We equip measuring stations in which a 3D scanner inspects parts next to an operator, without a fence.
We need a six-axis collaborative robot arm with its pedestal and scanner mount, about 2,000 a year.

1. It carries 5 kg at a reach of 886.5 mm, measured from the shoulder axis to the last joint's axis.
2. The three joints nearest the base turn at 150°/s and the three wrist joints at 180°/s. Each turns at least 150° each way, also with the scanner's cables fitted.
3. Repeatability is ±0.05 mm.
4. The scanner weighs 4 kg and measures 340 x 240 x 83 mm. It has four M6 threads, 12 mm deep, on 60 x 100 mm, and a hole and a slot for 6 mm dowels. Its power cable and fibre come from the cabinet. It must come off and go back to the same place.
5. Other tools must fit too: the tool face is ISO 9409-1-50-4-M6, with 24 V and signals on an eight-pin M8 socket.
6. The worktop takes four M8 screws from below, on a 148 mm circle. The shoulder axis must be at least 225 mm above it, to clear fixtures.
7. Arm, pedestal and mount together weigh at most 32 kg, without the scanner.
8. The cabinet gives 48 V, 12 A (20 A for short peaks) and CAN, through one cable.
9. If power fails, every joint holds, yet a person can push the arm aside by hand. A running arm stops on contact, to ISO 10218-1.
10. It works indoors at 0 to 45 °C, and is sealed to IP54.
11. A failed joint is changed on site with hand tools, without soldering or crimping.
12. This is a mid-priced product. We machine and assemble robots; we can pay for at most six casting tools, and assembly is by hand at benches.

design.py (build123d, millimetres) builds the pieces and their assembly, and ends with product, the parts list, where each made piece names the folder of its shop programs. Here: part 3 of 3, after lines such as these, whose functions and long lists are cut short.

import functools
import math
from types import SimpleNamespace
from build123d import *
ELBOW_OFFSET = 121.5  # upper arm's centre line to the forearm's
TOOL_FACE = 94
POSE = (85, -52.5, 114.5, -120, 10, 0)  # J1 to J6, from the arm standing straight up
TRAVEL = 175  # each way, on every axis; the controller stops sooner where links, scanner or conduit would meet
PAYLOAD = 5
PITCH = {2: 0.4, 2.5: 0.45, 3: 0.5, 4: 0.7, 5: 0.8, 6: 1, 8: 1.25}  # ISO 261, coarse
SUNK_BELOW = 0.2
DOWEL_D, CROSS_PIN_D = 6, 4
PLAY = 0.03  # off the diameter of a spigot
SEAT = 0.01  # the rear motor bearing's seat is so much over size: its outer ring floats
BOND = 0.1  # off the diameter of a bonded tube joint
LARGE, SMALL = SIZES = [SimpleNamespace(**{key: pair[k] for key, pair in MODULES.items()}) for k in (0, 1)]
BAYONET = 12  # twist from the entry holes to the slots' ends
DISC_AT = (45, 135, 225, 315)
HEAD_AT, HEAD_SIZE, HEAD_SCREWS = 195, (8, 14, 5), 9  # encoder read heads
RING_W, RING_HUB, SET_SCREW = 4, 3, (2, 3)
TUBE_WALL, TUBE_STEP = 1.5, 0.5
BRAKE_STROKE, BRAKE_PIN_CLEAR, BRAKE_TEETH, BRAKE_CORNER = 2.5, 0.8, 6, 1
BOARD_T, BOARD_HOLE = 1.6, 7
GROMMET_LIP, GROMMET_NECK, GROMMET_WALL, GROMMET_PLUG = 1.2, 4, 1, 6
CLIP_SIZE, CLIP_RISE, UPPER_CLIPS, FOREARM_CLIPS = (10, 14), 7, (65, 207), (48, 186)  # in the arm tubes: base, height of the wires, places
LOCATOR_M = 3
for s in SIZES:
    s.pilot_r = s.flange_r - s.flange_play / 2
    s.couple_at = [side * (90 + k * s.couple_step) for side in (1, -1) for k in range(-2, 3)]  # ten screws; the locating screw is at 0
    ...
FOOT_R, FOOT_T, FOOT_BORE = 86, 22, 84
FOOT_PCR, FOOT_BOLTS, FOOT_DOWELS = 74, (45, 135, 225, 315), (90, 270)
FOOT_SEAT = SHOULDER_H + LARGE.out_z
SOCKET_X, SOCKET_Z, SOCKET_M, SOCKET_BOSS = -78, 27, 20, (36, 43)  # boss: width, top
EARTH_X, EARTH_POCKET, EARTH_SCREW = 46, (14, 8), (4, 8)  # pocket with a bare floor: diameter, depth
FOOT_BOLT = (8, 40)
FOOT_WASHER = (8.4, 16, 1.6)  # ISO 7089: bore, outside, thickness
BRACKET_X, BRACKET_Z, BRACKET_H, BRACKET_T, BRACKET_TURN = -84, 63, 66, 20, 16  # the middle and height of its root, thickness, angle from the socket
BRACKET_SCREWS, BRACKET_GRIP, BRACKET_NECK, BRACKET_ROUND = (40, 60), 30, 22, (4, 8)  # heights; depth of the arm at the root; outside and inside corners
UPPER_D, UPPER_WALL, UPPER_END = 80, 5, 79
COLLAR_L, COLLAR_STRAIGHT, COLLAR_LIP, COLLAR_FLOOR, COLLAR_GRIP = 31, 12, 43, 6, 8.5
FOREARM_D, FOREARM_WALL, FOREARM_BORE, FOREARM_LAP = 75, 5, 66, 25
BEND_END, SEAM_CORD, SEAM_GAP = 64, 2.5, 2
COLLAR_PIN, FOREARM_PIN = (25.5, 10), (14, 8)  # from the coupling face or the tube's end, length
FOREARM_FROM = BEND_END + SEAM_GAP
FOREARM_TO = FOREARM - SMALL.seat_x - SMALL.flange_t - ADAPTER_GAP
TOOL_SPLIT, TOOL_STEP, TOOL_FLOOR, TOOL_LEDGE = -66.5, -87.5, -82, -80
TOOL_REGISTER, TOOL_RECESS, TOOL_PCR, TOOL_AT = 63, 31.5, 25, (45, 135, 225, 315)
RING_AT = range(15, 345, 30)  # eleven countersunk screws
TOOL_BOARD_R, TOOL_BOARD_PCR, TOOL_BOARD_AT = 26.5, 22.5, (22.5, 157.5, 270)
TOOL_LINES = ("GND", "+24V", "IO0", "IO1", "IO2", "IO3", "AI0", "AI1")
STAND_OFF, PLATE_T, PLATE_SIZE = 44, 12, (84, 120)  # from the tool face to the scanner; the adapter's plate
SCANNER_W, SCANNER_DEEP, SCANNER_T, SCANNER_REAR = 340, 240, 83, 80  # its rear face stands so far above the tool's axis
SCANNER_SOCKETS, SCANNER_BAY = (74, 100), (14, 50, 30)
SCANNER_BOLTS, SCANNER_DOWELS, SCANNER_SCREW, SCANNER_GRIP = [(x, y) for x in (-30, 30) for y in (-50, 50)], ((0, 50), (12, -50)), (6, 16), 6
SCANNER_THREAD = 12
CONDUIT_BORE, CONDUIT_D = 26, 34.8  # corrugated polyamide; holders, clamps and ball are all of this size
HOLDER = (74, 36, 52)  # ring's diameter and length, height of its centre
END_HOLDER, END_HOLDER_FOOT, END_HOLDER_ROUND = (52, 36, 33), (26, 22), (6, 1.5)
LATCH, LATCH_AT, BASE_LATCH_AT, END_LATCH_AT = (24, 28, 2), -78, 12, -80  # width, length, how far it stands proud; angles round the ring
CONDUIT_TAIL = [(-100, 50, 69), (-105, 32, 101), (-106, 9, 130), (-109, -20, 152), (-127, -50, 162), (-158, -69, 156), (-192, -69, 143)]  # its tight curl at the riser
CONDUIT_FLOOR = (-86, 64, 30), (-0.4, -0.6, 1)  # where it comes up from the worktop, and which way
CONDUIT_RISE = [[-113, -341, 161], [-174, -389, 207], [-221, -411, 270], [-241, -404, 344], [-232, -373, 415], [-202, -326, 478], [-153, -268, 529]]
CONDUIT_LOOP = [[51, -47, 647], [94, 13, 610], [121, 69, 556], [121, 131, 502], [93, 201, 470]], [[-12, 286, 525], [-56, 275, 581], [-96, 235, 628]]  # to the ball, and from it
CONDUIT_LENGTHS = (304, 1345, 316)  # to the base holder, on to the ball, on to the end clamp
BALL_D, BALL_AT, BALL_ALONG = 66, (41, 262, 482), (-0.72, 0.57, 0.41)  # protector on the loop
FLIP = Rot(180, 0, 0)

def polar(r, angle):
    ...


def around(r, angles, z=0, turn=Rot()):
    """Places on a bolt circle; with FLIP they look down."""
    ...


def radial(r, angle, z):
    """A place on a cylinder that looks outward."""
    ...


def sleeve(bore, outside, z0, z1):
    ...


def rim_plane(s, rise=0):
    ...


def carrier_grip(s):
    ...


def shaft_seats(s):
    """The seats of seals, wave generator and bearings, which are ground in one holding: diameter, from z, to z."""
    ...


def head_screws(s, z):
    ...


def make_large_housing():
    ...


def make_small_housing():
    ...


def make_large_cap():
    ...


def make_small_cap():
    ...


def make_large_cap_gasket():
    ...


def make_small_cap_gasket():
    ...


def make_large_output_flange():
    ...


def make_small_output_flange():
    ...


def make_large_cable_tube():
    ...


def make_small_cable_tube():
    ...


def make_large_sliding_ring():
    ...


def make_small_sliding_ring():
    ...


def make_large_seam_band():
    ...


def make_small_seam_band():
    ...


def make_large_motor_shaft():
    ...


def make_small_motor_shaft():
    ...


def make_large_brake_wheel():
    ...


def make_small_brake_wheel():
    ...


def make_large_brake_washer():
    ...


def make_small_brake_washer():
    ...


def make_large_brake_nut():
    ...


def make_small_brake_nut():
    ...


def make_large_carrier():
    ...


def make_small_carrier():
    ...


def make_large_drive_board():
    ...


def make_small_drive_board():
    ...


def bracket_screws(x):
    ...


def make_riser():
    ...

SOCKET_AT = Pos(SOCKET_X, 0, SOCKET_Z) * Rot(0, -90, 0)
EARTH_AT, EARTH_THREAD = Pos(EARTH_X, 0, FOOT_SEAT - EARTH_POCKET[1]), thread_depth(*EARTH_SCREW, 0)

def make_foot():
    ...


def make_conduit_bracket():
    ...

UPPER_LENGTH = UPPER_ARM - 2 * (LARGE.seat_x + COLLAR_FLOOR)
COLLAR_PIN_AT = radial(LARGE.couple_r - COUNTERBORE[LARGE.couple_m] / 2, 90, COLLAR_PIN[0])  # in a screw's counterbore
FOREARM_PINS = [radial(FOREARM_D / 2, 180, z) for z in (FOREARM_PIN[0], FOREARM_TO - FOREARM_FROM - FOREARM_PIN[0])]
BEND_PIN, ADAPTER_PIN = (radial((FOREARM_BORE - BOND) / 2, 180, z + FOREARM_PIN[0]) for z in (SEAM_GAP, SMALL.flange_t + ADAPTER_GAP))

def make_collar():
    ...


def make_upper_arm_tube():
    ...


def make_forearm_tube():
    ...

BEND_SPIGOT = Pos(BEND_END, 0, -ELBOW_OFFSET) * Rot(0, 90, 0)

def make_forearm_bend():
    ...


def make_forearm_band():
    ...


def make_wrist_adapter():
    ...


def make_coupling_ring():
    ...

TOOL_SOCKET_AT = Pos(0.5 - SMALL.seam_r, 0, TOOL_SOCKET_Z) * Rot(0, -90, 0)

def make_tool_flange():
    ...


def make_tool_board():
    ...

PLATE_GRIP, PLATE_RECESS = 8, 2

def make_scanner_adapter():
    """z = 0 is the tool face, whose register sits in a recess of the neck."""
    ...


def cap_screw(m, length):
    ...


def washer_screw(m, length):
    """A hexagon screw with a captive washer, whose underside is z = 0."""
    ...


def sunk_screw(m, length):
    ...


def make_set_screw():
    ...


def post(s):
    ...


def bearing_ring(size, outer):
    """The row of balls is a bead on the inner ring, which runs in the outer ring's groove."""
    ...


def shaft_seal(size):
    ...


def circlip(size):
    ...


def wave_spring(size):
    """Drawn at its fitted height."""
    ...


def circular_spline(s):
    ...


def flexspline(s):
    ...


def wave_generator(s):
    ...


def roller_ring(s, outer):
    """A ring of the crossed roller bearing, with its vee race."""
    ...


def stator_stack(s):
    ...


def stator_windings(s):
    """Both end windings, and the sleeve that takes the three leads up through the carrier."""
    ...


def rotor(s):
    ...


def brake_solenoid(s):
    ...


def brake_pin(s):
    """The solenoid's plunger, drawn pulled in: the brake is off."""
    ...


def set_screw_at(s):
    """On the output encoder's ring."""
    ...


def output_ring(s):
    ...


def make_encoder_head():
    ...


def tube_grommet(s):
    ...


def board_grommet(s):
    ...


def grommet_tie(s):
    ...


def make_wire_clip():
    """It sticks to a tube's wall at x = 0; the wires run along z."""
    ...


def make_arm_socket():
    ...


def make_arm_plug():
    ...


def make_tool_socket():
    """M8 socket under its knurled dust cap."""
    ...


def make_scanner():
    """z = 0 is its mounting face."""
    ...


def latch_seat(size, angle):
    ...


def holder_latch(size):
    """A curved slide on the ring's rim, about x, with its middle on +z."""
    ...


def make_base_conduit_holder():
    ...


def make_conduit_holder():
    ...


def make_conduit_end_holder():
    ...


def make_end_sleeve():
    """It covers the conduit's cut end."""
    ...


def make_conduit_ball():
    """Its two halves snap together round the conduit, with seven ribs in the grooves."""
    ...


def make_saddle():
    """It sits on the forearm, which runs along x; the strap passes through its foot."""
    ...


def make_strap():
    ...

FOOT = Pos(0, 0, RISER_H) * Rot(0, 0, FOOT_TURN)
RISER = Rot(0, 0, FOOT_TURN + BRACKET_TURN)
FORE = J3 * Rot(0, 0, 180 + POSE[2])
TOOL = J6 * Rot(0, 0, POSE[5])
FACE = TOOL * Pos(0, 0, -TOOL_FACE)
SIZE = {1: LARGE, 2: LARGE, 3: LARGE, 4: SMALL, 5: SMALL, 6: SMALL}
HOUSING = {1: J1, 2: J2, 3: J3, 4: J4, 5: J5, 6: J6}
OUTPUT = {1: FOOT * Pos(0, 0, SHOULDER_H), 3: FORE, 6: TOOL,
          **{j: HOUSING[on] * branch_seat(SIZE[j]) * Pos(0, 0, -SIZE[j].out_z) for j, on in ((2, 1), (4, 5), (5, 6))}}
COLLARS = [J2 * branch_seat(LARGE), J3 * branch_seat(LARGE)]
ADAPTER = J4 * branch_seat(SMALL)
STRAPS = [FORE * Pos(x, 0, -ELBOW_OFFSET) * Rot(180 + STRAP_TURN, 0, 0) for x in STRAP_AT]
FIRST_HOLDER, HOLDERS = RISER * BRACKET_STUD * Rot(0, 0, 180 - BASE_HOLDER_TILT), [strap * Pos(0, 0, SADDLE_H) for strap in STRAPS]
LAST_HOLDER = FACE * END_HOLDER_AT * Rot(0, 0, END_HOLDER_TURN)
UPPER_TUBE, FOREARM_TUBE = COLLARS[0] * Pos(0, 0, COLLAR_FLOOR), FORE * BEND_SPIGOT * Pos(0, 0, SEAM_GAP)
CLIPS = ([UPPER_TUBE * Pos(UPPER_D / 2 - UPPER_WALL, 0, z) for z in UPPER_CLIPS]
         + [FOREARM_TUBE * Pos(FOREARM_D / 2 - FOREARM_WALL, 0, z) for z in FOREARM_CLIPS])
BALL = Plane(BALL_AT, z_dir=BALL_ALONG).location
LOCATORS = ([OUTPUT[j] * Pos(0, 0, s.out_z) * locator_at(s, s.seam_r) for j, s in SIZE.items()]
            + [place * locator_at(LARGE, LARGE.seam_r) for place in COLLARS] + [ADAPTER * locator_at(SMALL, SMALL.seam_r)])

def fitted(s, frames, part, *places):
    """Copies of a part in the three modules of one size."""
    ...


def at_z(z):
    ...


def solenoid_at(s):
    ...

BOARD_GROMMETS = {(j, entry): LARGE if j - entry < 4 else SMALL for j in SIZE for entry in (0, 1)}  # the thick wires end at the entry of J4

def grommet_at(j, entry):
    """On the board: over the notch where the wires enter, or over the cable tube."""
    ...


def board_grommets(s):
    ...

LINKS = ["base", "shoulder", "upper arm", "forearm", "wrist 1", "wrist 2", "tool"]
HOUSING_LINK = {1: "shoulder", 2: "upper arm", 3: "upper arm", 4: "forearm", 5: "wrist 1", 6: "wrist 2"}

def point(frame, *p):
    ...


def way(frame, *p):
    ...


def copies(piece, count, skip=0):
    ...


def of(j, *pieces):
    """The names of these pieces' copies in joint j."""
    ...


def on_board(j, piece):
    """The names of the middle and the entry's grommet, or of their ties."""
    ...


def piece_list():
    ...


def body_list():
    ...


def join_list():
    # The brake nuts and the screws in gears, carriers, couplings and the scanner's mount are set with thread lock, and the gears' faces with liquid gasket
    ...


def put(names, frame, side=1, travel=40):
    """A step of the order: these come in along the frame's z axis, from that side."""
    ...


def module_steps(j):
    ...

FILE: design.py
def order_list():
    def bayonet(group, frame, side):
        return {**put(f"@{group}", frame, side, 25), "turn": {"at": point(frame, 0, 0, 0), "axis": way(frame, 0, 0, 1), "angle": -side * BAYONET}}

    def collar_screws(k):
        """Five from each side, between the two collars."""
        moves = lambda side: [[round(v * far, 3) for v in way(COLLARS[k], *p)] for p, far in (((0, 0, 1), 45), ((0, side, 0), 150))]
        return [{"put": copies("Collar screw", 5, 10 * k + skip), "path": moves(side)} for side, skip in ((1, 0), (-1, 5))]

    locate = lambda k: put(f"Locating screw, thread lock-{k}", LOCATORS[k - 1], 1, 10)
    entry = lambda j: (put(on_board(j, "grommet")[1], HOUSING[j], 1, 10), {"put": on_board(j, "tie")[1:], "in_place": "wound"})
    screws = lambda j: put(of(j, "coupling screw"), OUTPUT[j], 1, 20)
    spigot, flat = FORE * BEND_SPIGOT, RISER * bracket_screws(BRACKET_X)[0]
    return [
        {"put": ["Riser-1"]}, put(copies("Foot dowel", 2), FOOT), put("Foot-1", FOOT), put(copies("Foot washer", 4), FOOT), put(copies("Foot bolt", 4), FOOT),
        put("Arm socket-1", FOOT * SOCKET_AT), put("Earth screw-1", FOOT),
        *module_steps(1), screws(1), bayonet("J1 module", OUTPUT[1], 1), locate(1),
        *module_steps(2), screws(2), bayonet("J2 module", OUTPUT[2], 1), locate(2), *entry(1),
        {"group": "upper arm", "steps": [
            {"put": ["Upper arm tube-1"]}, *[step for k, collar in enumerate(COLLARS, 1) for step in (
                put(f"Wire clip-{k}", collar, -1, 80), put(f"Collar-{k}", collar, -1), put(f"Collar pin-{k}", collar * COLLAR_PIN_AT))]]},
        put("@upper arm", COLLARS[0]), locate(7), *collar_screws(0), *entry(2),
        *module_steps(3), put("@J3 module", COLLARS[1], -1), locate(8), *collar_screws(1), *entry(3),
        {"group": "forearm tube", "steps": [{"put": ["Forearm tube-1"]}, put("Wire clip-3", spigot, -1, 80), put("Wire clip-4", spigot, 1, 80)]},
        {"group": "forearm", "steps": [
            {"put": ["Forearm bend-1"]}, put("Forearm seam ring-1", spigot), put("@forearm tube", spigot), put("Wrist adapter-1", spigot),
            put(copies("Forearm pin", 2), spigot * BEND_PIN), screws(3)]},
        bayonet("forearm", OUTPUT[3], -1), locate(3),
        *module_steps(4), {"group": "wrist 1", "steps": [{"put": ["@J4 module"]}, put(copies("Forearm coupling screw", 10), ADAPTER)]}, bayonet("wrist 1", ADAPTER, -1), locate(9), *entry(4),
        *module_steps(5), {"group": "wrist 2", "steps": [{"put": ["@J5 module"]}, screws(4)]}, bayonet("wrist 2", OUTPUT[4], -1), locate(4), *entry(5),
        *module_steps(6), {"group": "wrist 3", "steps": [{"put": ["@J6 module"]}, screws(5)]}, bayonet("wrist 3", OUTPUT[5], -1), locate(5), *entry(6),
        {"group": "tool end", "steps": [
            {"put": ["Tool flange-1"]}, put("Tool board-1", TOOL), put(copies("Tool board screw", 3), TOOL), put("Tool socket-1", TOOL * TOOL_SOCKET_AT),
            put("Coupling ring-1", TOOL), put(copies("Ring screw", len(RING_AT)), TOOL), screws(6)]},
        bayonet("tool end", TOOL, -1), locate(6),
        *[put(of(j, piece), HOUSING[j], 1, 50) for j in SIZE for piece in ("cap gasket", "cap", "cap screw")],
        {"put": [*(of(j, "seam band")[0] for j in SIZE), "Forearm band-1"], "in_place": "opened"},
        put("Arm plug-1", FOOT * SOCKET_AT),
        {"group": "scanner adapter", "steps": [
            {"put": ["Scanner adapter-1"]}, put(copies("Adapter dowel", 2, 1), FACE, -1), put(["Conduit end holder-1", "End holder latch-1", "End holder sleeve-1"], LAST_HOLDER)]},
        put("Adapter dowel-1", FACE, -1), put("@scanner adapter", FACE, -1), put(copies("Adapter screw", 4), FACE, -1),
        put("Scanner-1", FACE, -1), put(copies("Scanner lock screw", len(SCANNER_BOLTS)), FACE, 1, 50),
        put("Conduit bracket-1", flat), put(copies("Bracket screw", 2), flat, 1, 100),
        put(copies("Saddle", 2), STRAPS[0]), {"put": copies("Strap", 2), "in_place": "wound"},
        put(["Base conduit holder-1", "Base holder latch-1"], FIRST_HOLDER),
        *[put([f"Conduit holder-{k}", f"Holder latch-{k}"], place) for k, place in enumerate(HOLDERS, 1)],
        {"put": ["Conduit ball-1"], "from": BALL_ALONG, "travel": 20}]  # its halves, and the holders, are closed round the laid conduit


def tolerance_list():
    size = lambda fit: lambda *at, **more: {"at": list(at), "size": fit, **more}
    hole, bore, shaft, ground = size("H7"), size("H8"), size("h6"), size("h5")
    spot = lambda r, z: [*polar(r, 3), z]
    face = lambda r, z, within=0.05: {"at": spot(r, z), "place": within}
    fits = {
        "Foot": [hole(0, LARGE.flange_r, FOOT_SEAT + 2)],
        "Collar": [shaft(0, LARGE.pilot_r, 2), bore((UPPER_END + BOND) / 2, 0, COLLAR_STRAIGHT)],
        "Upper arm tube": [size("h8")(UPPER_END / 2, 0, z) for z in (10, UPPER_LENGTH - 10)],
        "Forearm tube": [bore(FOREARM_BORE / 2, 0, z) for z in (10, FOREARM_TO - FOREARM_FROM - 10)],
        "Forearm bend": [hole(0, LARGE.flange_r, LARGE.out_z + 2), size("h8")(*point(BEND_SPIGOT, 0, (FOREARM_BORE - BOND) / 2, 10))],
        "Wrist adapter": [shaft(0, SMALL.pilot_r, 2), size("h8")(0, (FOREARM_BORE - BOND) / 2, 20)],
        "Coupling ring": [hole(0, SMALL.flange_r, SMALL.out_z + 2)],
        "Scanner adapter": [hole(0, (TOOL_REGISTER + PLAY) / 2, 1), *[hole(x, y, 3 - STAND_OFF) for x, y in SCANNER_DOWELS]],
        "Tool flange": [hole(0, TOOL_RECESS / 2, 3 - TOOL_FACE), size("h8")(0, TOOL_REGISTER / 2, 3 - TOOL_FACE)]}
    datums = {}
    # The faces keep the wave spring within 0.3 of its fitted height, and the band's lip on the sliding ring.
    # The seats bring the cam within 0.02 of the gear bore's axis, under 0.05 at the worst, of which the gear's play in that bore takes up 0.015 or more.
    for s in SIZES:
        front, rear, stator = s.front_bearing[1] / 2, (s.rear_bearing[1] + SEAT) / 2, s.stator_bore / 2
        nose, cam, track, journal, tail = ((d / 2, 0, z1 - 2) for d, _, z1 in shaft_seats(s))
        gear, pilot = (0, s.gear_r, s.web_z - 2), (0, -stator, s.carrier_z - 1)
        flats = [{"at": [0, side * wide / 2, z], "place": 0.05} for wide, z in ((s.cam_flats, cam[2]), (s.brake_washer[2], s.wheel_z)) for side in (1, -1)]
        pieces = {
            "housing": ([spot(s.gear_r - 1, s.web_z), gear], [
                hole(s.seat_x + 2, s.flange_r, 0), hole(*gear), size("JS6")(0, front, s.front_z + 3, position=0.02), size("H6")(0, stator, 0, position=0.02),
                bore(0, s.web_seal[1] / 2, s.seal_z + 2), face(s.gear_r + 2, s.front), face(front - 1, s.front_z), face(s.stator_r + 1.5, s.carrier_z)]),
            "output flange": ([spot(s.spline_r - 1, s.spline_z)], [
                shaft(0, s.pilot_r, s.out_z + 2), hole(0, s.spline_r + PLAY / 2, s.spline_z + 1), hole(0, s.disc_boss / 2, s.nose_seal_z - 2),
                bore(0, s.nose_seal[1] / 2, s.nose_seal_z + 2), face(s.couple_r, s.out_z), face(s.couple_r, s.flange_back, 0.1)]),
            "carrier": ([spot(s.stator_r + 0.3, s.carrier_z), pilot], [
                size("JS6")(0, rear, s.rear_z + 2, position=0.015), size("js6")(*pilot), face(rear - 1, s.spring_z + s.preload_spring[4])]),
            "motor shaft": ([spot(journal[0] + 1, journal[2] + 2), journal], [
                shaft(*nose), shaft(*track), ground(*journal), ground(*cam, position=0.01), ground(*tail, position=0.01), *flats,
                size("h7")((s.rotor_bore - PLAY) / 2, 0, 0), size("h7")(s.tail_d / 2, 0, s.shaft_top - 2),
                face(tail[0] + 0.6, s.rear_z), face(s.brake_thread[0] / 2 + 1, s.brake_spring_z)]),
            "cable tube": ([spot(s.disc_pcr, s.disc_t)], [shaft(0, (s.disc_boss - PLAY) / 2, s.disc_t + 2), size("h8")(0, s.ring_seat / 2, s.tube_top - s.out_z - 3)]),
            "seam band": ([spot(s.pilot_r, 0)], [size([-0.6, 0.6])(s.pilot_r - s.band_stretch, 0, 1)])}
        for piece, (points, features) in pieces.items():
            fits[f"{s.name} {piece}"], datums[f"{s.name} {piece}"] = features, {"datums": points}
    reamed_in_line = [["Collar", "Upper arm tube"], ["Forearm bend", "Forearm tube"], ["Wrist adapter", "Forearm tube"]]
    return {name: {"general": "ISO 2768-mK", **datums.get(name, {}), "features": features} for name, features in fits.items()} | {"together": reamed_in_line}

def joint_list():
    undone = 360 * SCANNER_THREAD / PITCH[SCANNER_SCREW[0]]
    hinge = lambda j: {"type": "hinge", "at": point(HOUSING[j], 0, 0, SIZE[j].race_z), "axis": way(HOUSING[j], 0, 0, 1)}
    return ([{"name": f"J{j}", "on": LINKS[j - 1], "moves": LINKS[j], **hinge(j), "range": [-TRAVEL - POSE[j - 1], TRAVEL - POSE[j - 1]]} for j in SIZE]
            + [{"name": f"J{j} rotor", "on": HOUSING_LINK[j], "moves": f"J{j} rotor", **hinge(j)} for j in SIZE]
            # The brake wheel slips between its sprung washers when the pin stops it at speed.
            + [{"name": f"J{j} brake slip", "on": f"J{j} rotor", "moves": f"J{j} brake wheel", **hinge(j), "holds_by": [of(j, "brake washer")[1], *of(j, "brake wheel")]} for j in SIZE]
            + [{"name": f"J{j} brake pin", "type": "slide", "on": HOUSING_LINK[j], "moves": f"J{j} brake pin", "at": point(HOUSING[j] * solenoid_at(s), 0, 0, 0),
                "axis": way(HOUSING[j], 0, 0, -1), "range": [0, BRAKE_STROKE], "holds_by": of(j, "brake solenoid", "brake pin")} for j, s in SIZE.items()]
            + [{"name": f"scanner lock {k}", "type": "screw", "on": "scanner", "moves": f"lock screw {k}", "at": point(FACE, x, y, -STAND_OFF - 5), "axis": way(FACE, 0, 0, 1),
                "pitch": PITCH[SCANNER_SCREW[0]], "range": [0, undone], "comes_out": True} for k, (x, y) in enumerate(SCANNER_BOLTS, 1)]
            + [{"name": "scanner change", "after": {f"scanner lock {k}": undone for k, _ in enumerate(SCANNER_BOLTS, 1)}, "type": "slide", "on": "tool", "moves": "scanner",
                "at": point(FACE, *SCANNER_DOWELS[0], -STAND_OFF - 2), "axis": way(FACE, 0, 0, -1), "range": [0, DOWEL_D], "comes_out": True, "holds_by": ["Scanner adapter-1", "Scanner-1"]}])


# ================================================================ wiring
# Each module is built with its own power pair and twisted CAN pair, tied in its board and its hub. Their tails plug in at the next board,
# or at a plug pair in the foot and in the forearm's bend. To part a coupling they are unplugged there, and the slit grommet is taken off them.
BUS = [("AWG16", 12)] * 3 + [("AWG16", 4.5), ("AWG20", 3), ("AWG20", 2), ("AWG24", 0.5)]  # to J1 ... J6 and the tool: size of the power wires, amps
ARM_PINS = {"+48V": 1, "GND": 2, "PE": 3, "CANH": 4, "CANL": 5}  # of the M23 socket and its plug; 3 is the earth contact, which mates first
PAIR_PLUGS = ("XT30", "JST SM 2")  # power, CAN
# In the cable tube the stiff power pair is drawn straight, since slack would buckle it; its twist takes up 0.04, which the grommets give. The CAN pair lies loose beside it
TWIST_SLACK = (0, 1)
TUBE_LANE = 0.6  # they are laid left and right of the tube's axis, at this share of its radius, so that they do not cross
WRIST_ENTRY = (46, 25)  # on the board of J4 the thick power wires need a wider loop; CAN
TOOL_TAIL = 75  # coiled over the tool board, so that it is plugged in with the tool end held off
TOOL_COILS = [[(*polar(r, start + a), z) for r, a, z in ((8, 0, -68), (17, 50, -65), (18, 100, -65), (14, 150, -70))] for start in (70, -40)]


def board_end(j, ref):
    return {"board": of(j, "drive board")[0], "ref": ref}


def lead_end(on, frame, out, row, pitch):
    return {"on": on, "by": "lead", "at": point(frame, 0, 0, 0), "out": way(frame, *out), "row": way(frame, *row), "pitch": pitch}


def lead_harness(name, after, unit, run, socket, size, colours, amps):
    return {"name": name, "after": after, "ends": {"unit": unit, "board": socket}, "runs": [["unit", *run, "board"]],
            "wires": [[net, f"unit.{k}", f"board.{k}", f"{size} {colour} PTFE", amps] for k, (net, colour) in enumerate(colours.items(), 1)]}


def module_leads(j):
    """Motor, brake and both encoders plug into the underside of their own joint's board, before that is lowered onto its posts; no two plugs are alike."""
    s, frame, after = SIZE[j], HOUSING[j], of(j, "board post")[0]
    runs = [[length, *(point(frame, *p) for p in loop)] for length, *loop in s.leads]
    motor = lead_end(of(j, "stator windings")[0], frame * Rot(0, 0, s.lead[1]) * Pos(s.lead[0], 0, s.carrier_top), (0, 0, 1), (1 if s is LARGE else -1, 0, 0), 2 if s is LARGE else 1.4)
    brake = lead_end(of(j, "brake solenoid")[0], frame * Rot(0, 0, s.pin[1]) * Pos(s.pin[0], s.solenoid[0] / 2, s.carrier_top + 10), (0, 1, 0), (-1, 0, 0), 1.2)
    size, amps = ("AWG16", 14.8) if s is LARGE else ("AWG20", 2.6)  # at the joint's rated torque
    yield lead_harness(f"J{j} motor", after, motor, runs[0], board_end(j, "J5") | {"fitted_in_place": True}, size, {"U": "yellow", "V": "green", "W": "blue"}, amps)
    yield lead_harness(f"J{j} brake", after, brake, runs[1], board_end(j, "J8"), "AWG28", {"+12V": "red", "BRAKE": "black"}, 0.17)
    for what, head, z, run, ref, select in zip(("motor", "output"), of(j, "encoder head"), s.ring_z, runs[2:], ("J7", "J6"), ("CS2", "CS1")):
        unit = lead_end(head, frame * Rot(0, 0, HEAD_AT) * Pos(s.head_r, HEAD_SIZE[1] / 2, z + RING_W / 2), (0, 1, 0), (-1, 0, 0), 0.8)
        yield lead_harness(f"J{j} {what} encoder", after, unit, run, board_end(j, ref), "AWG30",
                           {"+3V3": "red", "GND": "black", "SCK": "yellow", "MISO": "green", "MOSI": "blue", select: "white"}, 0.05)


def hold(copy, frame, z=GROMMET_LIP + GROMMET_NECK / 2, aside=0, **more):
    return {"by": copy, "at": point(frame, aside, 0, z), "along": way(frame, 0, 0, 1), **more}


def led(frame, *points):
    return [point(frame, *p) for p in points]


def bus_plug(j, ref, **more):
    frame, _, _, facing = SIZE[j].sockets[ref]
    return board_end(j, ref) | {"out": way(HOUSING[j], *polar(1, frame + facing), 0), **more}


# A route lists named ends and holds, and between them the free length and the points that the fitter leads the wires by. can: 0 for power, 1 for CAN.
def tube_route(j, can):
    """From the board to the hub. The joint twists only the wires between these two grommets; the plugs go on after threading."""
    s, ref = SIZE[j], ("J2", "J4")[can]
    top, aside, (x, y, _) = s.board_z + BOARD_T, can * s.can_aside, way(HOUSING[j], 0, 0, 1)
    lane = Pos(*polar(TUBE_LANE * (s.tube_d / 2 - TUBE_WALL), math.degrees(math.atan2(y, x)) + (90, -90)[can])) * HOUSING[j]
    return [(f"J{j} out", bus_plug(j, ref, fitted_in_place=True)), s.branch_lengths[1][can], *led(HOUSING[j], (*polar(BOARD_HOLE - 1, s.sockets[ref][0]), top + 10)),
            (f"J{j} board", hold(on_board(j, "grommet")[0], grommet_at(j, 0), aside=aside)), round(top - s.out_z + 2 * GROMMET_LIP + GROMMET_NECK + TWIST_SLACK[can], 1),
            *led(lane, *[(0, 0, top + (s.out_z - top) * share) for share in (0.2, 0.5, 0.8)]),
            (f"J{j} hub", hold(of(j, "tube grommet")[0], OUTPUT[j] * at_z(s.out_z) * FLIP, aside=aside))]


def window_route(j, can, length, *before):
    """In at the window of the side face, up past the carrier and through the board's edge; it is tied and plugged once that coupling is shut."""
    s, ref, after = SIZE[j], ("J1", "J3")[can], on_board(j, "tie")[1]
    return [length, *before, *led(HOUSING[j], (s.stator_r + 7, 0, s.carrier_z / 3), (s.stator_r + 6.5, 0, s.carrier_z)),
            (f"J{j} entry", hold(on_board(j, "grommet")[1], grommet_at(j, 1), after=after)), (s.branch_lengths[0] if BOARD_GROMMETS[j, 1] is s else WRIST_ENTRY)[can],
            *led(HOUSING[j], (s.entry_x - 1, s.sockets[ref][2] * 0.7, s.board_z + BOARD_T + 10)), (f"J{j} in", bus_plug(j, ref, after=after))]


def backward(route):
    """The same way from its other end."""
    stops = [k for k, item in enumerate(route) if isinstance(item, tuple)]
    return [item for a, b in zip(stops[-2::-1], stops[::-1]) for item in (route[b], route[a + 1], *route[b - 1:a + 1:-1])] + route[:1]


def pair_plug(on, frame, can, facing, mate):
    """Half of a plug pair that lies along x, in a foam sleeve against the wall."""
    return {"on": on, "by": PAIR_PLUGS[can], "at": point(frame, 0, 0, 0), "out": way(frame, facing, 0, 0), "row": way(frame, 0, 1, 0), "mates": mate}


def bus_wires(k, can):
    size, amps = BUS[k]
    return ([("CANH", "AWG26 white flex PTFE", 0.05), ("CANL", "AWG26 blue flex PTFE", 0.05)] if can else
            [("FUSED>+48V" if k > 3 else "+48V", f"{size} red flex PTFE", amps), ("GND", f"{size} black flex PTFE", amps)])


def bus_harness(name, k, can, after, route):
    stops = [n for n, item in enumerate(route) if isinstance(item, tuple)]
    first, *holds, last = (route[n] for n in stops)
    return {"name": name, "after": after, "ends": dict((first, last)), "holds": dict(holds),
            "runs": [{"via": [route[a][0], *route[a + 1:b], route[b][0]], **({"cover": "twisted"} if can else {})} for a, b in zip(stops, stops[1:])],
            "wires": [[net, f"{first[0]}.{pin}", f"{last[0]}.{pin}", *wire] for pin, (net, *wire) in enumerate(bus_wires(k, can), 1)]}


FOOT_PAIRS = [FOOT * Pos(0, side * (FOOT_BORE / 2 - 5.5), 10) * Rot(90, 0, 0) for side in (-1, 1)]
BEND_PAIRS = [FORE * Pos(BEND_END - 20, y, -ELBOW_OFFSET - 22) for y in (-9, 9)]


def bus_harnesses(can):
    kind, side, tied = ("power", "CAN")[can], (-1, 1)[can], lambda j: of(j, "tube tie")[0]
    clip = lambda n: (f"clip {n}", hold(f"Wire clip-{n}", CLIPS[n - 1] * Pos(-CLIP_RISE, 0), 0))
    foot = pair_plug("Foot-1", FOOT_PAIRS[can], can, 1, f"Foot.{kind}")
    elbow = pair_plug("Forearm bend-1", BEND_PAIRS[can], can, -1, f"Forearm {kind}.elbow")
    links = [
        ("J1", 0, tied(1), [*tube_route(1, can), 100, *led(FOOT, (2, -side * 10, 22), (20, -side * 14, 14), (32, side * 4, 10), (27, side * 22, 10)), ("foot", foot)]),
        ("J2", 1, tied(2), tube_route(2, can) + window_route(1, can, 70)),
        ("Upper arm", 2, "Collar pin-2", [*backward([clip(1), *window_route(2, can, 150)]), 148, clip(2), *window_route(3, can, 150)]),
        ("J3", 3, tied(3), [*tube_route(3, can), 110, *led(FORE, (-14, side * 6, -94), (-26, side * 18, -98), (-12, side * 22, -112), (10, side * 12, -132)), ("elbow", elbow)]),
        ("Forearm", 3, "Forearm pin-2", [("elbow", pair_plug("Forearm bend-1", BEND_PAIRS[can], can, 1, f"J3 {kind}.elbow")), 110,
                                         *led(FORE, (70, side * 17, -134), (74, side * 20, -116), (82, side * 10, -104), (94, side * 4, -120)), clip(3), 145, clip(4), *window_route(4, can, 142)]),
        ("J4", 4, tied(4), tube_route(4, can) + window_route(5, can, 53)),
        ("J5", 5, tied(5), tube_route(5, can) + window_route(6, can, 53)),
        ("J6", 6, tied(6), [*tube_route(6, can), TOOL_TAIL, *led(TOOL, *TOOL_COILS[can]), ("tool", {"board": "Tool board-1", "ref": ("J1", "J2")[can]})])]
    return [bus_harness(f"{name} {kind}", k, can, after, route) for name, k, after, route in links]


def foot_harness():
    """The socket's own leads: to the plug pairs under J1, and to the earth screw."""
    eye, socket = FOOT * EARTH_AT, lead_end("Arm socket-1", FOOT * SOCKET_AT * at_z(-9), (0, 0, -1), (0, 1, 0), 2.5)
    plugs = {kind: pair_plug("Foot-1", FOOT_PAIRS[can], can, -1, f"J1 {kind}.foot") for can, kind in enumerate(("power", "CAN"))}
    earth = {"on": "Earth screw-1", "by": f"ring M{EARTH_SCREW[0]}", "at": point(eye, 0, 0, 0), "out": way(eye, -1, 0, 0), "row": way(eye, 0, 0, 1)}
    return {"name": "Foot", "after": "Earth screw-1", "ends": {"socket": socket, **plugs, "earth": earth},
            "holds": {"fork": {"at": point(FOOT, -36, 0, SOCKET_Z), "along": way(FOOT, 1, 0, 0)}},
            "runs": [{"via": ["socket", 33, "fork"], "cover": "twisted"}, ["fork", 65, *led(FOOT, (-22, -8, 24), (-28, -22, 12)), "power"],
                     {"via": ["fork", 65, *led(FOOT, (-22, 8, 24), (-28, 22, 12)), "CAN"], "cover": "twisted"}, ["fork", 90, *led(FOOT, (0, 22, SOCKET_Z + 4)), "earth"]],
            "wires": [*([net, f"socket.{ARM_PINS[net]}", f"{kind}.{pin}", *wire] for can, kind in enumerate(plugs) for pin, (net, *wire) in enumerate(bus_wires(0, can), 1)),
                      ["PE", f"socket.{ARM_PINS['PE']}", "earth.1", "1.5 mm2 green-yellow"]]}


def arm_cable():
    """Its earth core goes to the foot, and its braid to the plug's shell; the two CAN cores are a twisted pair."""
    plug, amps = FOOT * SOCKET_AT, BUS[0][1]
    cores = (("red 1.5 mm2", amps), ("black 1.5 mm2", amps), ("green-yellow 1.5 mm2",), ("white 0.25 mm2", 0.05), ("blue 0.25 mm2", 0.05))
    return {"name": "Arm cable", "after": "Arm plug-1",
            "ends": {"arm": {"on": "Arm socket-1", "drawn": "Arm plug-1", "by": "M23 6", "at": point(plug, 0, 0, 56), "out": way(plug, 0, 0, 1)},
                     "cabinet": {"by": "open", "at": point(RISER, -70, 82, 6), "out": way(RISER, -1, -0.3, 0.2)}},
            "runs": [["arm", 250, *led(RISER, (-173, 59, 124), (-163, 66, 68), (-122, 70, 24)), "cabinet"]],
            "cables": [{"kind": "3x1.5 + 2x0.25 screened robot cable", "d": 9, "from": "arm", "to": "cabinet",
                        "cores": [[net, str(pin), str(pin), *core] for (net, pin), core in zip(ARM_PINS.items(), cores)]}]}


def scanner_cable():
    """Outside the arm, in one corrugated conduit that is clamped at the riser and at the tool, slides in the two holders on the forearm, and carries the ball."""
    clamp = lambda copy, place, size: {"by": copy, "at": point(place, 0, 0, size[2]), "along": way(place, 1, 0, 0)}
    plug = lambda kind, y: {"on": "Scanner-1", "by": kind, "at": point(FACE, SCANNER_REAR - SCANNER_BAY[0], y, -STAND_OFF - SCANNER_T / 2), "out": way(FACE, 1, 0, 0), "row": way(FACE, 0, 0, 1)}
    guides = [point(place, x, 0, HOLDER[2]) for place in HOLDERS for x in (-15, 15)]
    (tail, sweep, last), cover = CONDUIT_LENGTHS, f"conduit {CONDUIT_BORE}"
    return {"name": "Scanner",
            "ends": {"cabinet": {"by": "open", "at": point(RISER, *CONDUIT_FLOOR[0]), "out": way(RISER, *CONDUIT_FLOOR[1])},
                     "power": plug("M8 4", SCANNER_SOCKETS[0]), "data": plug("LC", SCANNER_SOCKETS[1])},
            "holds": {"foot": clamp("Base conduit holder-1", FIRST_HOLDER, HOLDER), "ball": hold("Conduit ball-1", BALL, 0), "tool": clamp("Conduit end holder-1", LAST_HOLDER, END_HOLDER)},
            "runs": [{"via": ["cabinet", tail, *led(RISER, *CONDUIT_TAIL), "foot"], "cover": cover},
                     {"via": ["foot", sweep, *CONDUIT_RISE, *guides, *CONDUIT_LOOP[0], "ball"], "cover": cover},
                     {"via": ["ball", last, *CONDUIT_LOOP[1], "tool"], "cover": cover},
                     ["tool", 150, *led(FACE, (92, 40, -28), (124, 60, -60)), "power"],
                     {"via": ["tool", 200, *led(FACE, (108, 50, -18), (146, 86, -50)), "data"], "cover": "sleeve"}],
            "cables": [{"kind": "2x0.5 robot cable", "d": 4.5, "from": "cabinet", "to": "power", "cores": [["+24V", "1", "1", "brown", 3], ["0V", "2", "3", "blue", 3]]},
                       {"kind": "fibre", "d": 3, "from": "cabinet", "to": "data"}]}


def harness_list():
    socket = lead_end("Tool socket-1", TOOL * TOOL_SOCKET_AT * at_z(-7), (0, 0, -1), (0, 1, 0), 0.8)
    colours = dict(zip(TOOL_LINES, ("white", "brown", "green", "yellow", "grey", "pink", "blue", "red")))
    return [*(lead for j in SIZE for lead in module_leads(j)), foot_harness(), *bus_harnesses(0), *bus_harnesses(1),
            lead_harness("Tool socket", "Tool socket-1", socket, [19], {"board": "Tool board-1", "ref": "J3", "fitted_in_place": True}, "AWG30", colours, 0.4), arm_cable(), scanner_cable()]


if __name__ == "__main__":
    assembly = Compound(children=[
        RISER * make_riser(),  # Riser-1
        FOOT * make_foot(),  # Foot-1
        *[FOOT * place * sleeve(*FOOT_WASHER[:2], 0, FOOT_WASHER[2]) for place in around(FOOT_PCR, FOOT_BOLTS, FOOT_T)],  # Foot washer
        *[FOOT * place * cap_screw(*FOOT_BOLT) for place in around(FOOT_PCR, FOOT_BOLTS, FOOT_T + FOOT_WASHER[2])],  # Foot bolt
        *[FOOT * place * sleeve(0, DOWEL_D, 0, 20) for place in around(FOOT_PCR, FOOT_DOWELS, -9)],  # Foot dowel
        FOOT * SOCKET_AT * make_arm_socket(),  # Arm socket-1
        FOOT * SOCKET_AT * make_arm_plug(),  # Arm plug-1
        FOOT * EARTH_AT * cap_screw(*EARTH_SCREW),  # Earth screw-1
        *fitted(LARGE, HOUSING, make_large_housing()),  # Large housing
        *fitted(LARGE, HOUSING, make_large_cap()),  # Large cap
        *fitted(LARGE, HOUSING, make_large_cap_gasket(), Location(rim_plane(LARGE))),  # Large cap gasket
        *fitted(LARGE, HOUSING, cap_screw(3, 8), *around(LARGE.post_r, LARGE.post_at, LARGE.cap_seat)),  # Large cap screw
        *fitted(LARGE, HOUSING, make_large_sliding_ring()),  # Large sliding ring
        *fitted(LARGE, HOUSING, flexspline(LARGE)),  # Large flexspline
        *fitted(LARGE, HOUSING, roller_ring(LARGE, True)),  # Large roller bearing outer ring
        *fitted(LARGE, HOUSING, cap_screw(LARGE.gear_m, LARGE.gear_len), *around(LARGE.gear_pcr, LARGE.rib_at, LARGE.race_z, FLIP)),  # Large gear screw
        *fitted(LARGE, HOUSING, shaft_seal(LARGE.web_seal), at_z(LARGE.stop_z) * FLIP),  # Large motor seal
        *fitted(LARGE, HOUSING, bearing_ring(LARGE.front_bearing, True), at_z(LARGE.front_z)),  # Large front bearing outer ring
        *fitted(LARGE, HOUSING, bearing_ring(LARGE.rear_bearing, True), at_z(LARGE.rear_z)),  # Large rear bearing outer ring
        *fitted(LARGE, HOUSING, wave_spring(LARGE.preload_spring), at_z(LARGE.spring_z)),  # Large preload spring
        *fitted(LARGE, HOUSING, stator_stack(LARGE)),  # Large stator
        *fitted(LARGE, HOUSING, stator_windings(LARGE)),  # Large stator windings
        *fitted(LARGE, HOUSING, make_large_carrier()),  # Large carrier
        *fitted(LARGE, HOUSING, cap_screw(LARGE.gear_m, LARGE.carrier_len), *around(LARGE.carrier_pcr, LARGE.carrier_at, LARGE.carrier_z + carrier_grip(LARGE))),  # Large carrier screw
        *fitted(LARGE, HOUSING, brake_solenoid(LARGE), solenoid_at(LARGE)),  # Large brake solenoid
        *fitted(LARGE, HOUSING, brake_pin(LARGE), solenoid_at(LARGE)),  # Large brake pin
        *fitted(LARGE, HOUSING, make_encoder_head(), *[Rot(0, 0, HEAD_AT) * Pos(LARGE.head_r, 0, z - 0.5) for z in LARGE.ring_z]),  # Large encoder head
        *fitted(LARGE, HOUSING, cap_screw(2, 14), *head_screws(LARGE, LARGE.carrier_top + 2 * HEAD_SIZE[2])),  # Large encoder screw
        *fitted(LARGE, HOUSING, post(LARGE), *around(LARGE.post_r, LARGE.post_at, LARGE.carrier_top)),  # Large board post
        *fitted(LARGE, HOUSING, make_large_drive_board(), at_z(LARGE.board_z)),  # Large drive board
        *[grommet_at(*place) * board_grommet(LARGE) for place in board_grommets(LARGE)],  # Large board grommet
        *[grommet_at(*place) * grommet_tie(LARGE) for place in board_grommets(LARGE)],  # Large board tie
        *fitted(LARGE, HOUSING, post(LARGE), *around(LARGE.post_r, LARGE.post_at, LARGE.board_z + BOARD_T)),  # Large cap post
        *fitted(LARGE, HOUSING, make_large_motor_shaft()),  # Large motor shaft
        *fitted(LARGE, HOUSING, rotor(LARGE)),  # Large rotor
        *fitted(LARGE, HOUSING, wave_generator(LARGE)),  # Large wave generator
        *fitted(LARGE, HOUSING, circlip(LARGE.cam_clip), at_z(LARGE.cam_z - LARGE.cam_clip[1])),  # Large gear circlip
        *fitted(LARGE, HOUSING, bearing_ring(LARGE.front_bearing, False), at_z(LARGE.front_z)),  # Large front bearing inner ring
        *fitted(LARGE, HOUSING, bearing_ring(LARGE.rear_bearing, False), at_z(LARGE.rear_z)),  # Large rear bearing inner ring
        *fitted(LARGE, HOUSING, make_large_brake_wheel(), at_z(LARGE.wheel_z) * Rot(0, 0, LARGE.pin[1])),  # Large brake wheel
        *fitted(LARGE, HOUSING, make_large_brake_washer(), at_z(LARGE.brake_z), at_z(LARGE.wheel_top)),  # Large brake washer
        *fitted(LARGE, HOUSING, wave_spring(LARGE.brake_spring), at_z(LARGE.brake_spring_z)),  # Large brake spring
        *fitted(LARGE, HOUSING, make_large_brake_nut(), at_z(LARGE.nut_z)),  # Large brake nut
        *fitted(LARGE, HOUSING, sleeve(LARGE.tail_d + 0.03, 2 * LARGE.ring_r, 0, RING_W), at_z(LARGE.ring_z[0])),  # Large motor encoder ring
        *fitted(LARGE, OUTPUT, make_large_output_flange()),  # Large output flange
        *fitted(LARGE, OUTPUT, circular_spline(LARGE)),  # Large circular spline
        *fitted(LARGE, OUTPUT, roller_ring(LARGE, False)),  # Large roller bearing inner ring
        *fitted(LARGE, OUTPUT, cap_screw(LARGE.gear_m, LARGE.spline_len), *around(LARGE.spline_pcr, LARGE.spline_at, LARGE.out_z + LARGE.gear_m + 0.5, FLIP)),  # Large flange screw
        *fitted(LARGE, OUTPUT, shaft_seal(LARGE.nose_seal), at_z(LARGE.nose_seal_z)),  # Large flange seal
        *fitted(LARGE, OUTPUT, sunk_screw(LARGE.disc_m, LARGE.disc_len), *around(LARGE.disc_pcr, DISC_AT, LARGE.out_z + SUNK_BELOW, FLIP)),  # Large hub screw
        *fitted(LARGE, OUTPUT, make_large_cable_tube(), at_z(LARGE.out_z)),  # Large cable tube
        *fitted(LARGE, OUTPUT, tube_grommet(LARGE), at_z(LARGE.out_z) * FLIP),  # Large tube grommet
        *fitted(LARGE, OUTPUT, grommet_tie(LARGE), at_z(LARGE.out_z) * FLIP),  # Large tube tie
        *fitted(LARGE, OUTPUT, output_ring(LARGE), at_z(LARGE.ring_z[1])),  # Large output encoder ring
        *fitted(LARGE, OUTPUT, make_set_screw(), at_z(LARGE.ring_z[1]) * set_screw_at(LARGE)),  # Large ring set screw
        *fitted(LARGE, OUTPUT, washer_screw(LARGE.couple_m, LARGE.couple_len), *around(LARGE.couple_r, LARGE.couple_at, LARGE.flange_back)),  # Large coupling screw
        *fitted(LARGE, OUTPUT, make_large_seam_band(), at_z(LARGE.band_z)),  # Large seam band
        *fitted(SMALL, HOUSING, make_small_housing()),  # Small housing
        *fitted(SMALL, HOUSING, make_small_cap()),  # Small cap
        *fitted(SMALL, HOUSING, make_small_cap_gasket(), Location(rim_plane(SMALL))),  # Small cap gasket
        *fitted(SMALL, HOUSING, cap_screw(3, 8), *around(SMALL.post_r, SMALL.post_at, SMALL.cap_seat)),  # Small cap screw
        *fitted(SMALL, HOUSING, make_small_sliding_ring()),  # Small sliding ring
        *fitted(SMALL, HOUSING, flexspline(SMALL)),  # Small flexspline
        *fitted(SMALL, HOUSING, roller_ring(SMALL, True)),  # Small roller bearing outer ring
        *fitted(SMALL, HOUSING, cap_screw(SMALL.gear_m, SMALL.gear_len), *around(SMALL.gear_pcr, SMALL.rib_at, SMALL.race_z, FLIP)),  # Small gear screw
        *fitted(SMALL, HOUSING, shaft_seal(SMALL.web_seal), at_z(SMALL.stop_z) * FLIP),  # Small motor seal
        *fitted(SMALL, HOUSING, bearing_ring(SMALL.front_bearing, True), at_z(SMALL.front_z)),  # Small front bearing outer ring
        *fitted(SMALL, HOUSING, bearing_ring(SMALL.rear_bearing, True), at_z(SMALL.rear_z)),  # Small rear bearing outer ring
        *fitted(SMALL, HOUSING, wave_spring(SMALL.preload_spring), at_z(SMALL.spring_z)),  # Small preload spring
        *fitted(SMALL, HOUSING, stator_stack(SMALL)),  # Small stator
        *fitted(SMALL, HOUSING, stator_windings(SMALL)),  # Small stator windings
        *fitted(SMALL, HOUSING, make_small_carrier()),  # Small carrier
        *fitted(SMALL, HOUSING, cap_screw(SMALL.gear_m, SMALL.carrier_len), *around(SMALL.carrier_pcr, SMALL.carrier_at, SMALL.carrier_z + carrier_grip(SMALL))),  # Small carrier screw
        *fitted(SMALL, HOUSING, brake_solenoid(SMALL), solenoid_at(SMALL)),  # Small brake solenoid
        *fitted(SMALL, HOUSING, brake_pin(SMALL), solenoid_at(SMALL)),  # Small brake pin
        *fitted(SMALL, HOUSING, make_encoder_head(), *[Rot(0, 0, HEAD_AT) * Pos(SMALL.head_r, 0, z - 0.5) for z in SMALL.ring_z]),  # Small encoder head
        *fitted(SMALL, HOUSING, cap_screw(2, 14), *head_screws(SMALL, SMALL.carrier_top + 2 * HEAD_SIZE[2])),  # Small encoder screw
        *fitted(SMALL, HOUSING, post(SMALL), *around(SMALL.post_r, SMALL.post_at, SMALL.carrier_top)),  # Small board post
        *fitted(SMALL, HOUSING, make_small_drive_board(), at_z(SMALL.board_z)),  # Small drive board
        *[grommet_at(*place) * board_grommet(SMALL) for place in board_grommets(SMALL)],  # Small board grommet
        *[grommet_at(*place) * grommet_tie(SMALL) for place in board_grommets(SMALL)],  # Small board tie
        *fitted(SMALL, HOUSING, post(SMALL), *around(SMALL.post_r, SMALL.post_at, SMALL.board_z + BOARD_T)),  # Small cap post
        *fitted(SMALL, HOUSING, make_small_motor_shaft()),  # Small motor shaft
        *fitted(SMALL, HOUSING, rotor(SMALL)),  # Small rotor
        *fitted(SMALL, HOUSING, wave_generator(SMALL)),  # Small wave generator
        *fitted(SMALL, HOUSING, circlip(SMALL.cam_clip), at_z(SMALL.cam_z - SMALL.cam_clip[1])),  # Small gear circlip
        *fitted(SMALL, HOUSING, bearing_ring(SMALL.front_bearing, False), at_z(SMALL.front_z)),  # Small front bearing inner ring
        *fitted(SMALL, HOUSING, bearing_ring(SMALL.rear_bearing, False), at_z(SMALL.rear_z)),  # Small rear bearing inner ring
        *fitted(SMALL, HOUSING, make_small_brake_wheel(), at_z(SMALL.wheel_z) * Rot(0, 0, SMALL.pin[1])),  # Small brake wheel
        *fitted(SMALL, HOUSING, make_small_brake_washer(), at_z(SMALL.brake_z), at_z(SMALL.wheel_top)),  # Small brake washer
        *fitted(SMALL, HOUSING, wave_spring(SMALL.brake_spring), at_z(SMALL.brake_spring_z)),  # Small brake spring
        *fitted(SMALL, HOUSING, make_small_brake_nut(), at_z(SMALL.nut_z)),  # Small brake nut
        *fitted(SMALL, HOUSING, sleeve(SMALL.tail_d + 0.03, 2 * SMALL.ring_r, 0, RING_W), at_z(SMALL.ring_z[0])),  # Small motor encoder ring
        *fitted(SMALL, OUTPUT, make_small_output_flange()),  # Small output flange
        *fitted(SMALL, OUTPUT, circular_spline(SMALL)),  # Small circular spline
        *fitted(SMALL, OUTPUT, roller_ring(SMALL, False)),  # Small roller bearing inner ring
        *fitted(SMALL, OUTPUT, cap_screw(SMALL.gear_m, SMALL.spline_len), *around(SMALL.spline_pcr, SMALL.spline_at, SMALL.out_z + SMALL.gear_m + 0.5, FLIP)),  # Small flange screw
        *fitted(SMALL, OUTPUT, shaft_seal(SMALL.nose_seal), at_z(SMALL.nose_seal_z)),  # Small flange seal
        *fitted(SMALL, OUTPUT, sunk_screw(SMALL.disc_m, SMALL.disc_len), *around(SMALL.disc_pcr, DISC_AT, SMALL.out_z + SUNK_BELOW, FLIP)),  # Small hub screw
        *fitted(SMALL, OUTPUT, make_small_cable_tube(), at_z(SMALL.out_z)),  # Small cable tube
        *fitted(SMALL, OUTPUT, tube_grommet(SMALL), at_z(SMALL.out_z) * FLIP),  # Small tube grommet
        *fitted(SMALL, OUTPUT, grommet_tie(SMALL), at_z(SMALL.out_z) * FLIP),  # Small tube tie
        *fitted(SMALL, OUTPUT, output_ring(SMALL), at_z(SMALL.ring_z[1])),  # Small output encoder ring
        *fitted(SMALL, OUTPUT, make_set_screw(), at_z(SMALL.ring_z[1]) * set_screw_at(SMALL)),  # Small ring set screw
        *fitted(SMALL, OUTPUT, washer_screw(SMALL.couple_m, SMALL.couple_len), *around(SMALL.couple_r, SMALL.couple_at, SMALL.flange_back)),  # Small coupling screw
        *fitted(SMALL, OUTPUT, make_small_seam_band(), at_z(SMALL.band_z)),  # Small seam band
        *[place * cap_screw(LOCATOR_M, 8) for place in LOCATORS],  # Locating screw, thread lock
        *[place * make_collar() for place in COLLARS],  # Collar
        *[collar * place * cap_screw(5, 16) for collar in COLLARS for place in around(LARGE.couple_r, LARGE.couple_at, COLLAR_GRIP)],  # Collar screw
        UPPER_TUBE * make_upper_arm_tube(),  # Upper arm tube-1
        *[collar * COLLAR_PIN_AT * FLIP * sleeve(0, CROSS_PIN_D, 0, COLLAR_PIN[1]) for collar in COLLARS],  # Collar pin
        FORE * make_forearm_bend(),  # Forearm bend-1
        FORE * BEND_SPIGOT * at_z(SEAM_GAP / 2) * Torus((FOREARM_D - SEAM_CORD) / 2, SEAM_CORD / 2),  # Forearm seam ring-1
        FOREARM_TUBE * make_forearm_tube(),  # Forearm tube-1
        *[FOREARM_TUBE * place * FLIP * sleeve(0, CROSS_PIN_D, 0, FOREARM_PIN[1]) for place in FOREARM_PINS],  # Forearm pin
        *[place * make_wire_clip() for place in CLIPS],  # Wire clip
        ADAPTER * make_wrist_adapter(),  # Wrist adapter-1
        ADAPTER * at_z(SMALL.recess) * make_forearm_band(),  # Forearm band-1
        *[ADAPTER * place * washer_screw(3, SMALL.couple_len) for place in around(SMALL.couple_r, SMALL.couple_at, SMALL.flange_t)],  # Forearm coupling screw
        TOOL * make_coupling_ring(),  # Coupling ring-1
        *[TOOL * place * sunk_screw(3, 12) for place in around(SMALL.couple_r, RING_AT, SMALL.out_z - SUNK_BELOW)],  # Ring screw
        TOOL * make_tool_flange(),  # Tool flange-1
        TOOL * at_z(TOOL_LEDGE) * make_tool_board(),  # Tool board-1
        *[TOOL * place * cap_screw(2, 6) for place in around(TOOL_BOARD_PCR, TOOL_BOARD_AT, TOOL_LEDGE + BOARD_T)],  # Tool board screw
        TOOL * TOOL_SOCKET_AT * make_tool_socket(),  # Tool socket-1
        FACE * make_scanner_adapter(),  # Scanner adapter-1
        *[FACE * Pos(place) * sleeve(0, DOWEL_D, 0, 12) for place in [(TOOL_PCR, 0, -6), *[(x, y, -STAND_OFF - 4) for x, y in SCANNER_DOWELS]]],  # Adapter dowel
        *[FACE * place * cap_screw(6, 16) for place in around(TOOL_PCR, TOOL_AT, -PLATE_GRIP, FLIP)],  # Adapter screw
        FACE * at_z(-STAND_OFF) * make_scanner(),  # Scanner-1
        *[FACE * Pos(x, y, SCANNER_GRIP - STAND_OFF) * cap_screw(*SCANNER_SCREW) for x, y in SCANNER_BOLTS],  # Scanner lock screw
        RISER * make_conduit_bracket(),  # Conduit bracket-1
        *[RISER * place * cap_screw(6, 40) for place in bracket_screws(BRACKET_X - BRACKET_GRIP)],  # Bracket screw
        *[place * make_saddle() for place in STRAPS],  # Saddle
        *[place * make_strap() for place in STRAPS],  # Strap
        FIRST_HOLDER * make_base_conduit_holder(),  # Base conduit holder-1
        FIRST_HOLDER * latch_seat(HOLDER, BASE_LATCH_AT) * holder_latch(HOLDER),  # Base holder latch-1
        *[place * make_conduit_holder() for place in HOLDERS],  # Conduit holder
        *[place * latch_seat(HOLDER, LATCH_AT) * holder_latch(HOLDER) for place in HOLDERS],  # Holder latch
        LAST_HOLDER * make_conduit_end_holder(),  # Conduit end holder-1
        LAST_HOLDER * latch_seat(END_HOLDER, END_LATCH_AT) * holder_latch(END_HOLDER),  # End holder latch-1
        LAST_HOLDER * radial(END_HOLDER[1] / 2, 0, END_HOLDER[2]) * make_end_sleeve(),  # End holder sleeve-1
        BALL * make_conduit_ball(),  # Conduit ball-1
    ])

    product = {
        "name": "Six-axis collaborative robot arm, 5 kg",
        "yearly": 2000,
        "pieces": piece_list(),
        "bodies": body_list(),
        "joins": join_list(),
        "joints": joint_list(),
        # The flexspline is held and the circular spline is the output, which adds 1 to the ratio. On J1 and J2 the housing is the side that moves.
        "couples": [{"follows": f"J{j} rotor", "drive": f"J{j}", "ratio": (s.gear_ratio + 1) * (1 if j > 2 else -1),
                     "between": of(j, "wave generator", "circular spline" if j > 2 else "flexspline"), "unit": True} for j, s in SIZE.items()],
        # At 70 % efficiency, with 0.12 and 0.05 N m of drag in seals and bearings, the rated torque takes 1.7 of the large motor's 2.4 N m
        # and 0.24 of the small one's 0.42; the peak takes 2.6 of 6.7 N m at 22 A, and 0.53 of 1.2 N m at 5.6 A.
        # The motor's encoder gives the angle; the one on the cable tube tells at power-up which turn the motor is in.
        "drives": [{"joint": f"J{j}", "by": of(j, "stator", "rotor"), "rated": s.rated, "peak": s.peak, "speed": s.speed, "brake": True} for j, s in SIZE.items()],
        "tools": [{"on": "Tool flange-1", "at": point(FACE, 0, 0, 0), "payload_kg": PAYLOAD}],
        "order": order_list(),
        "tolerances": tolerance_list(),
        # Rails: 48 V, 12 A (20 A peak) from the cabinet, behind its 12 A slow fuse; it goes from the foot's socket from board to board, beside the twisted CAN pair.
        # That is one large joint at its rated torque and top speed; the controller plans each move so that all six together stay within it.
        # Each wrist board passes it on through a 4 A fuse. The stop circuit switches the rail from the supply to the cabinet's braking resistor;
        # below 39 V each board's 12 V converter shuts off, whatever its processor does, which drops the brake pin and ends the gate drive.
        # Each drive board makes 12 V, 0.3 A (gate drivers, brake) and 3.3 V, 0.2 A (processor, encoders); the tool board makes 24 V, 0.8 A for the tool socket.
        # In each joint: motor on the bridge at J5, output and motor encoder on SPI at J6 and J7, brake on a low-side switch at J8. Without power the brake pin drops.
        # The scanner has its own 24 V, 3 A and its fibre from the cabinet, in the conduit.
        "harnesses": harness_list(),
        "show": [
            {"move": {"J1": -88, "J2": 52, "J3": 8, "J4": -15, "J5": -5, "J6": 20}, "seconds": 1.6},
            {"move": {"J1": 0, "J2": 30, "J3": -35, "J4": 20, "J5": -30, "J6": -25}, "seconds": 1.5},
            {"move": {"J1": 88, "J2": 12, "J3": -10, "J4": -5, "J5": -62, "J6": 45}, "seconds": 1.5},
            {"move": {f"J{j}": 0 for j in SIZE}, "seconds": 1.8}],
        "stands": False,
        "mounted": ["Riser-1"],
        # 24 kg of arm, with the riser (3.7), the scanner adapter (0.6) and the conduit's bracket and holders (0.8)
        "spec": {"grams": 29000, "volts": 48, "watts": 200, "ip": 54, "celsius": [0, 45], "mates": [["Tool flange-1", "PCD 50"]]},
    }
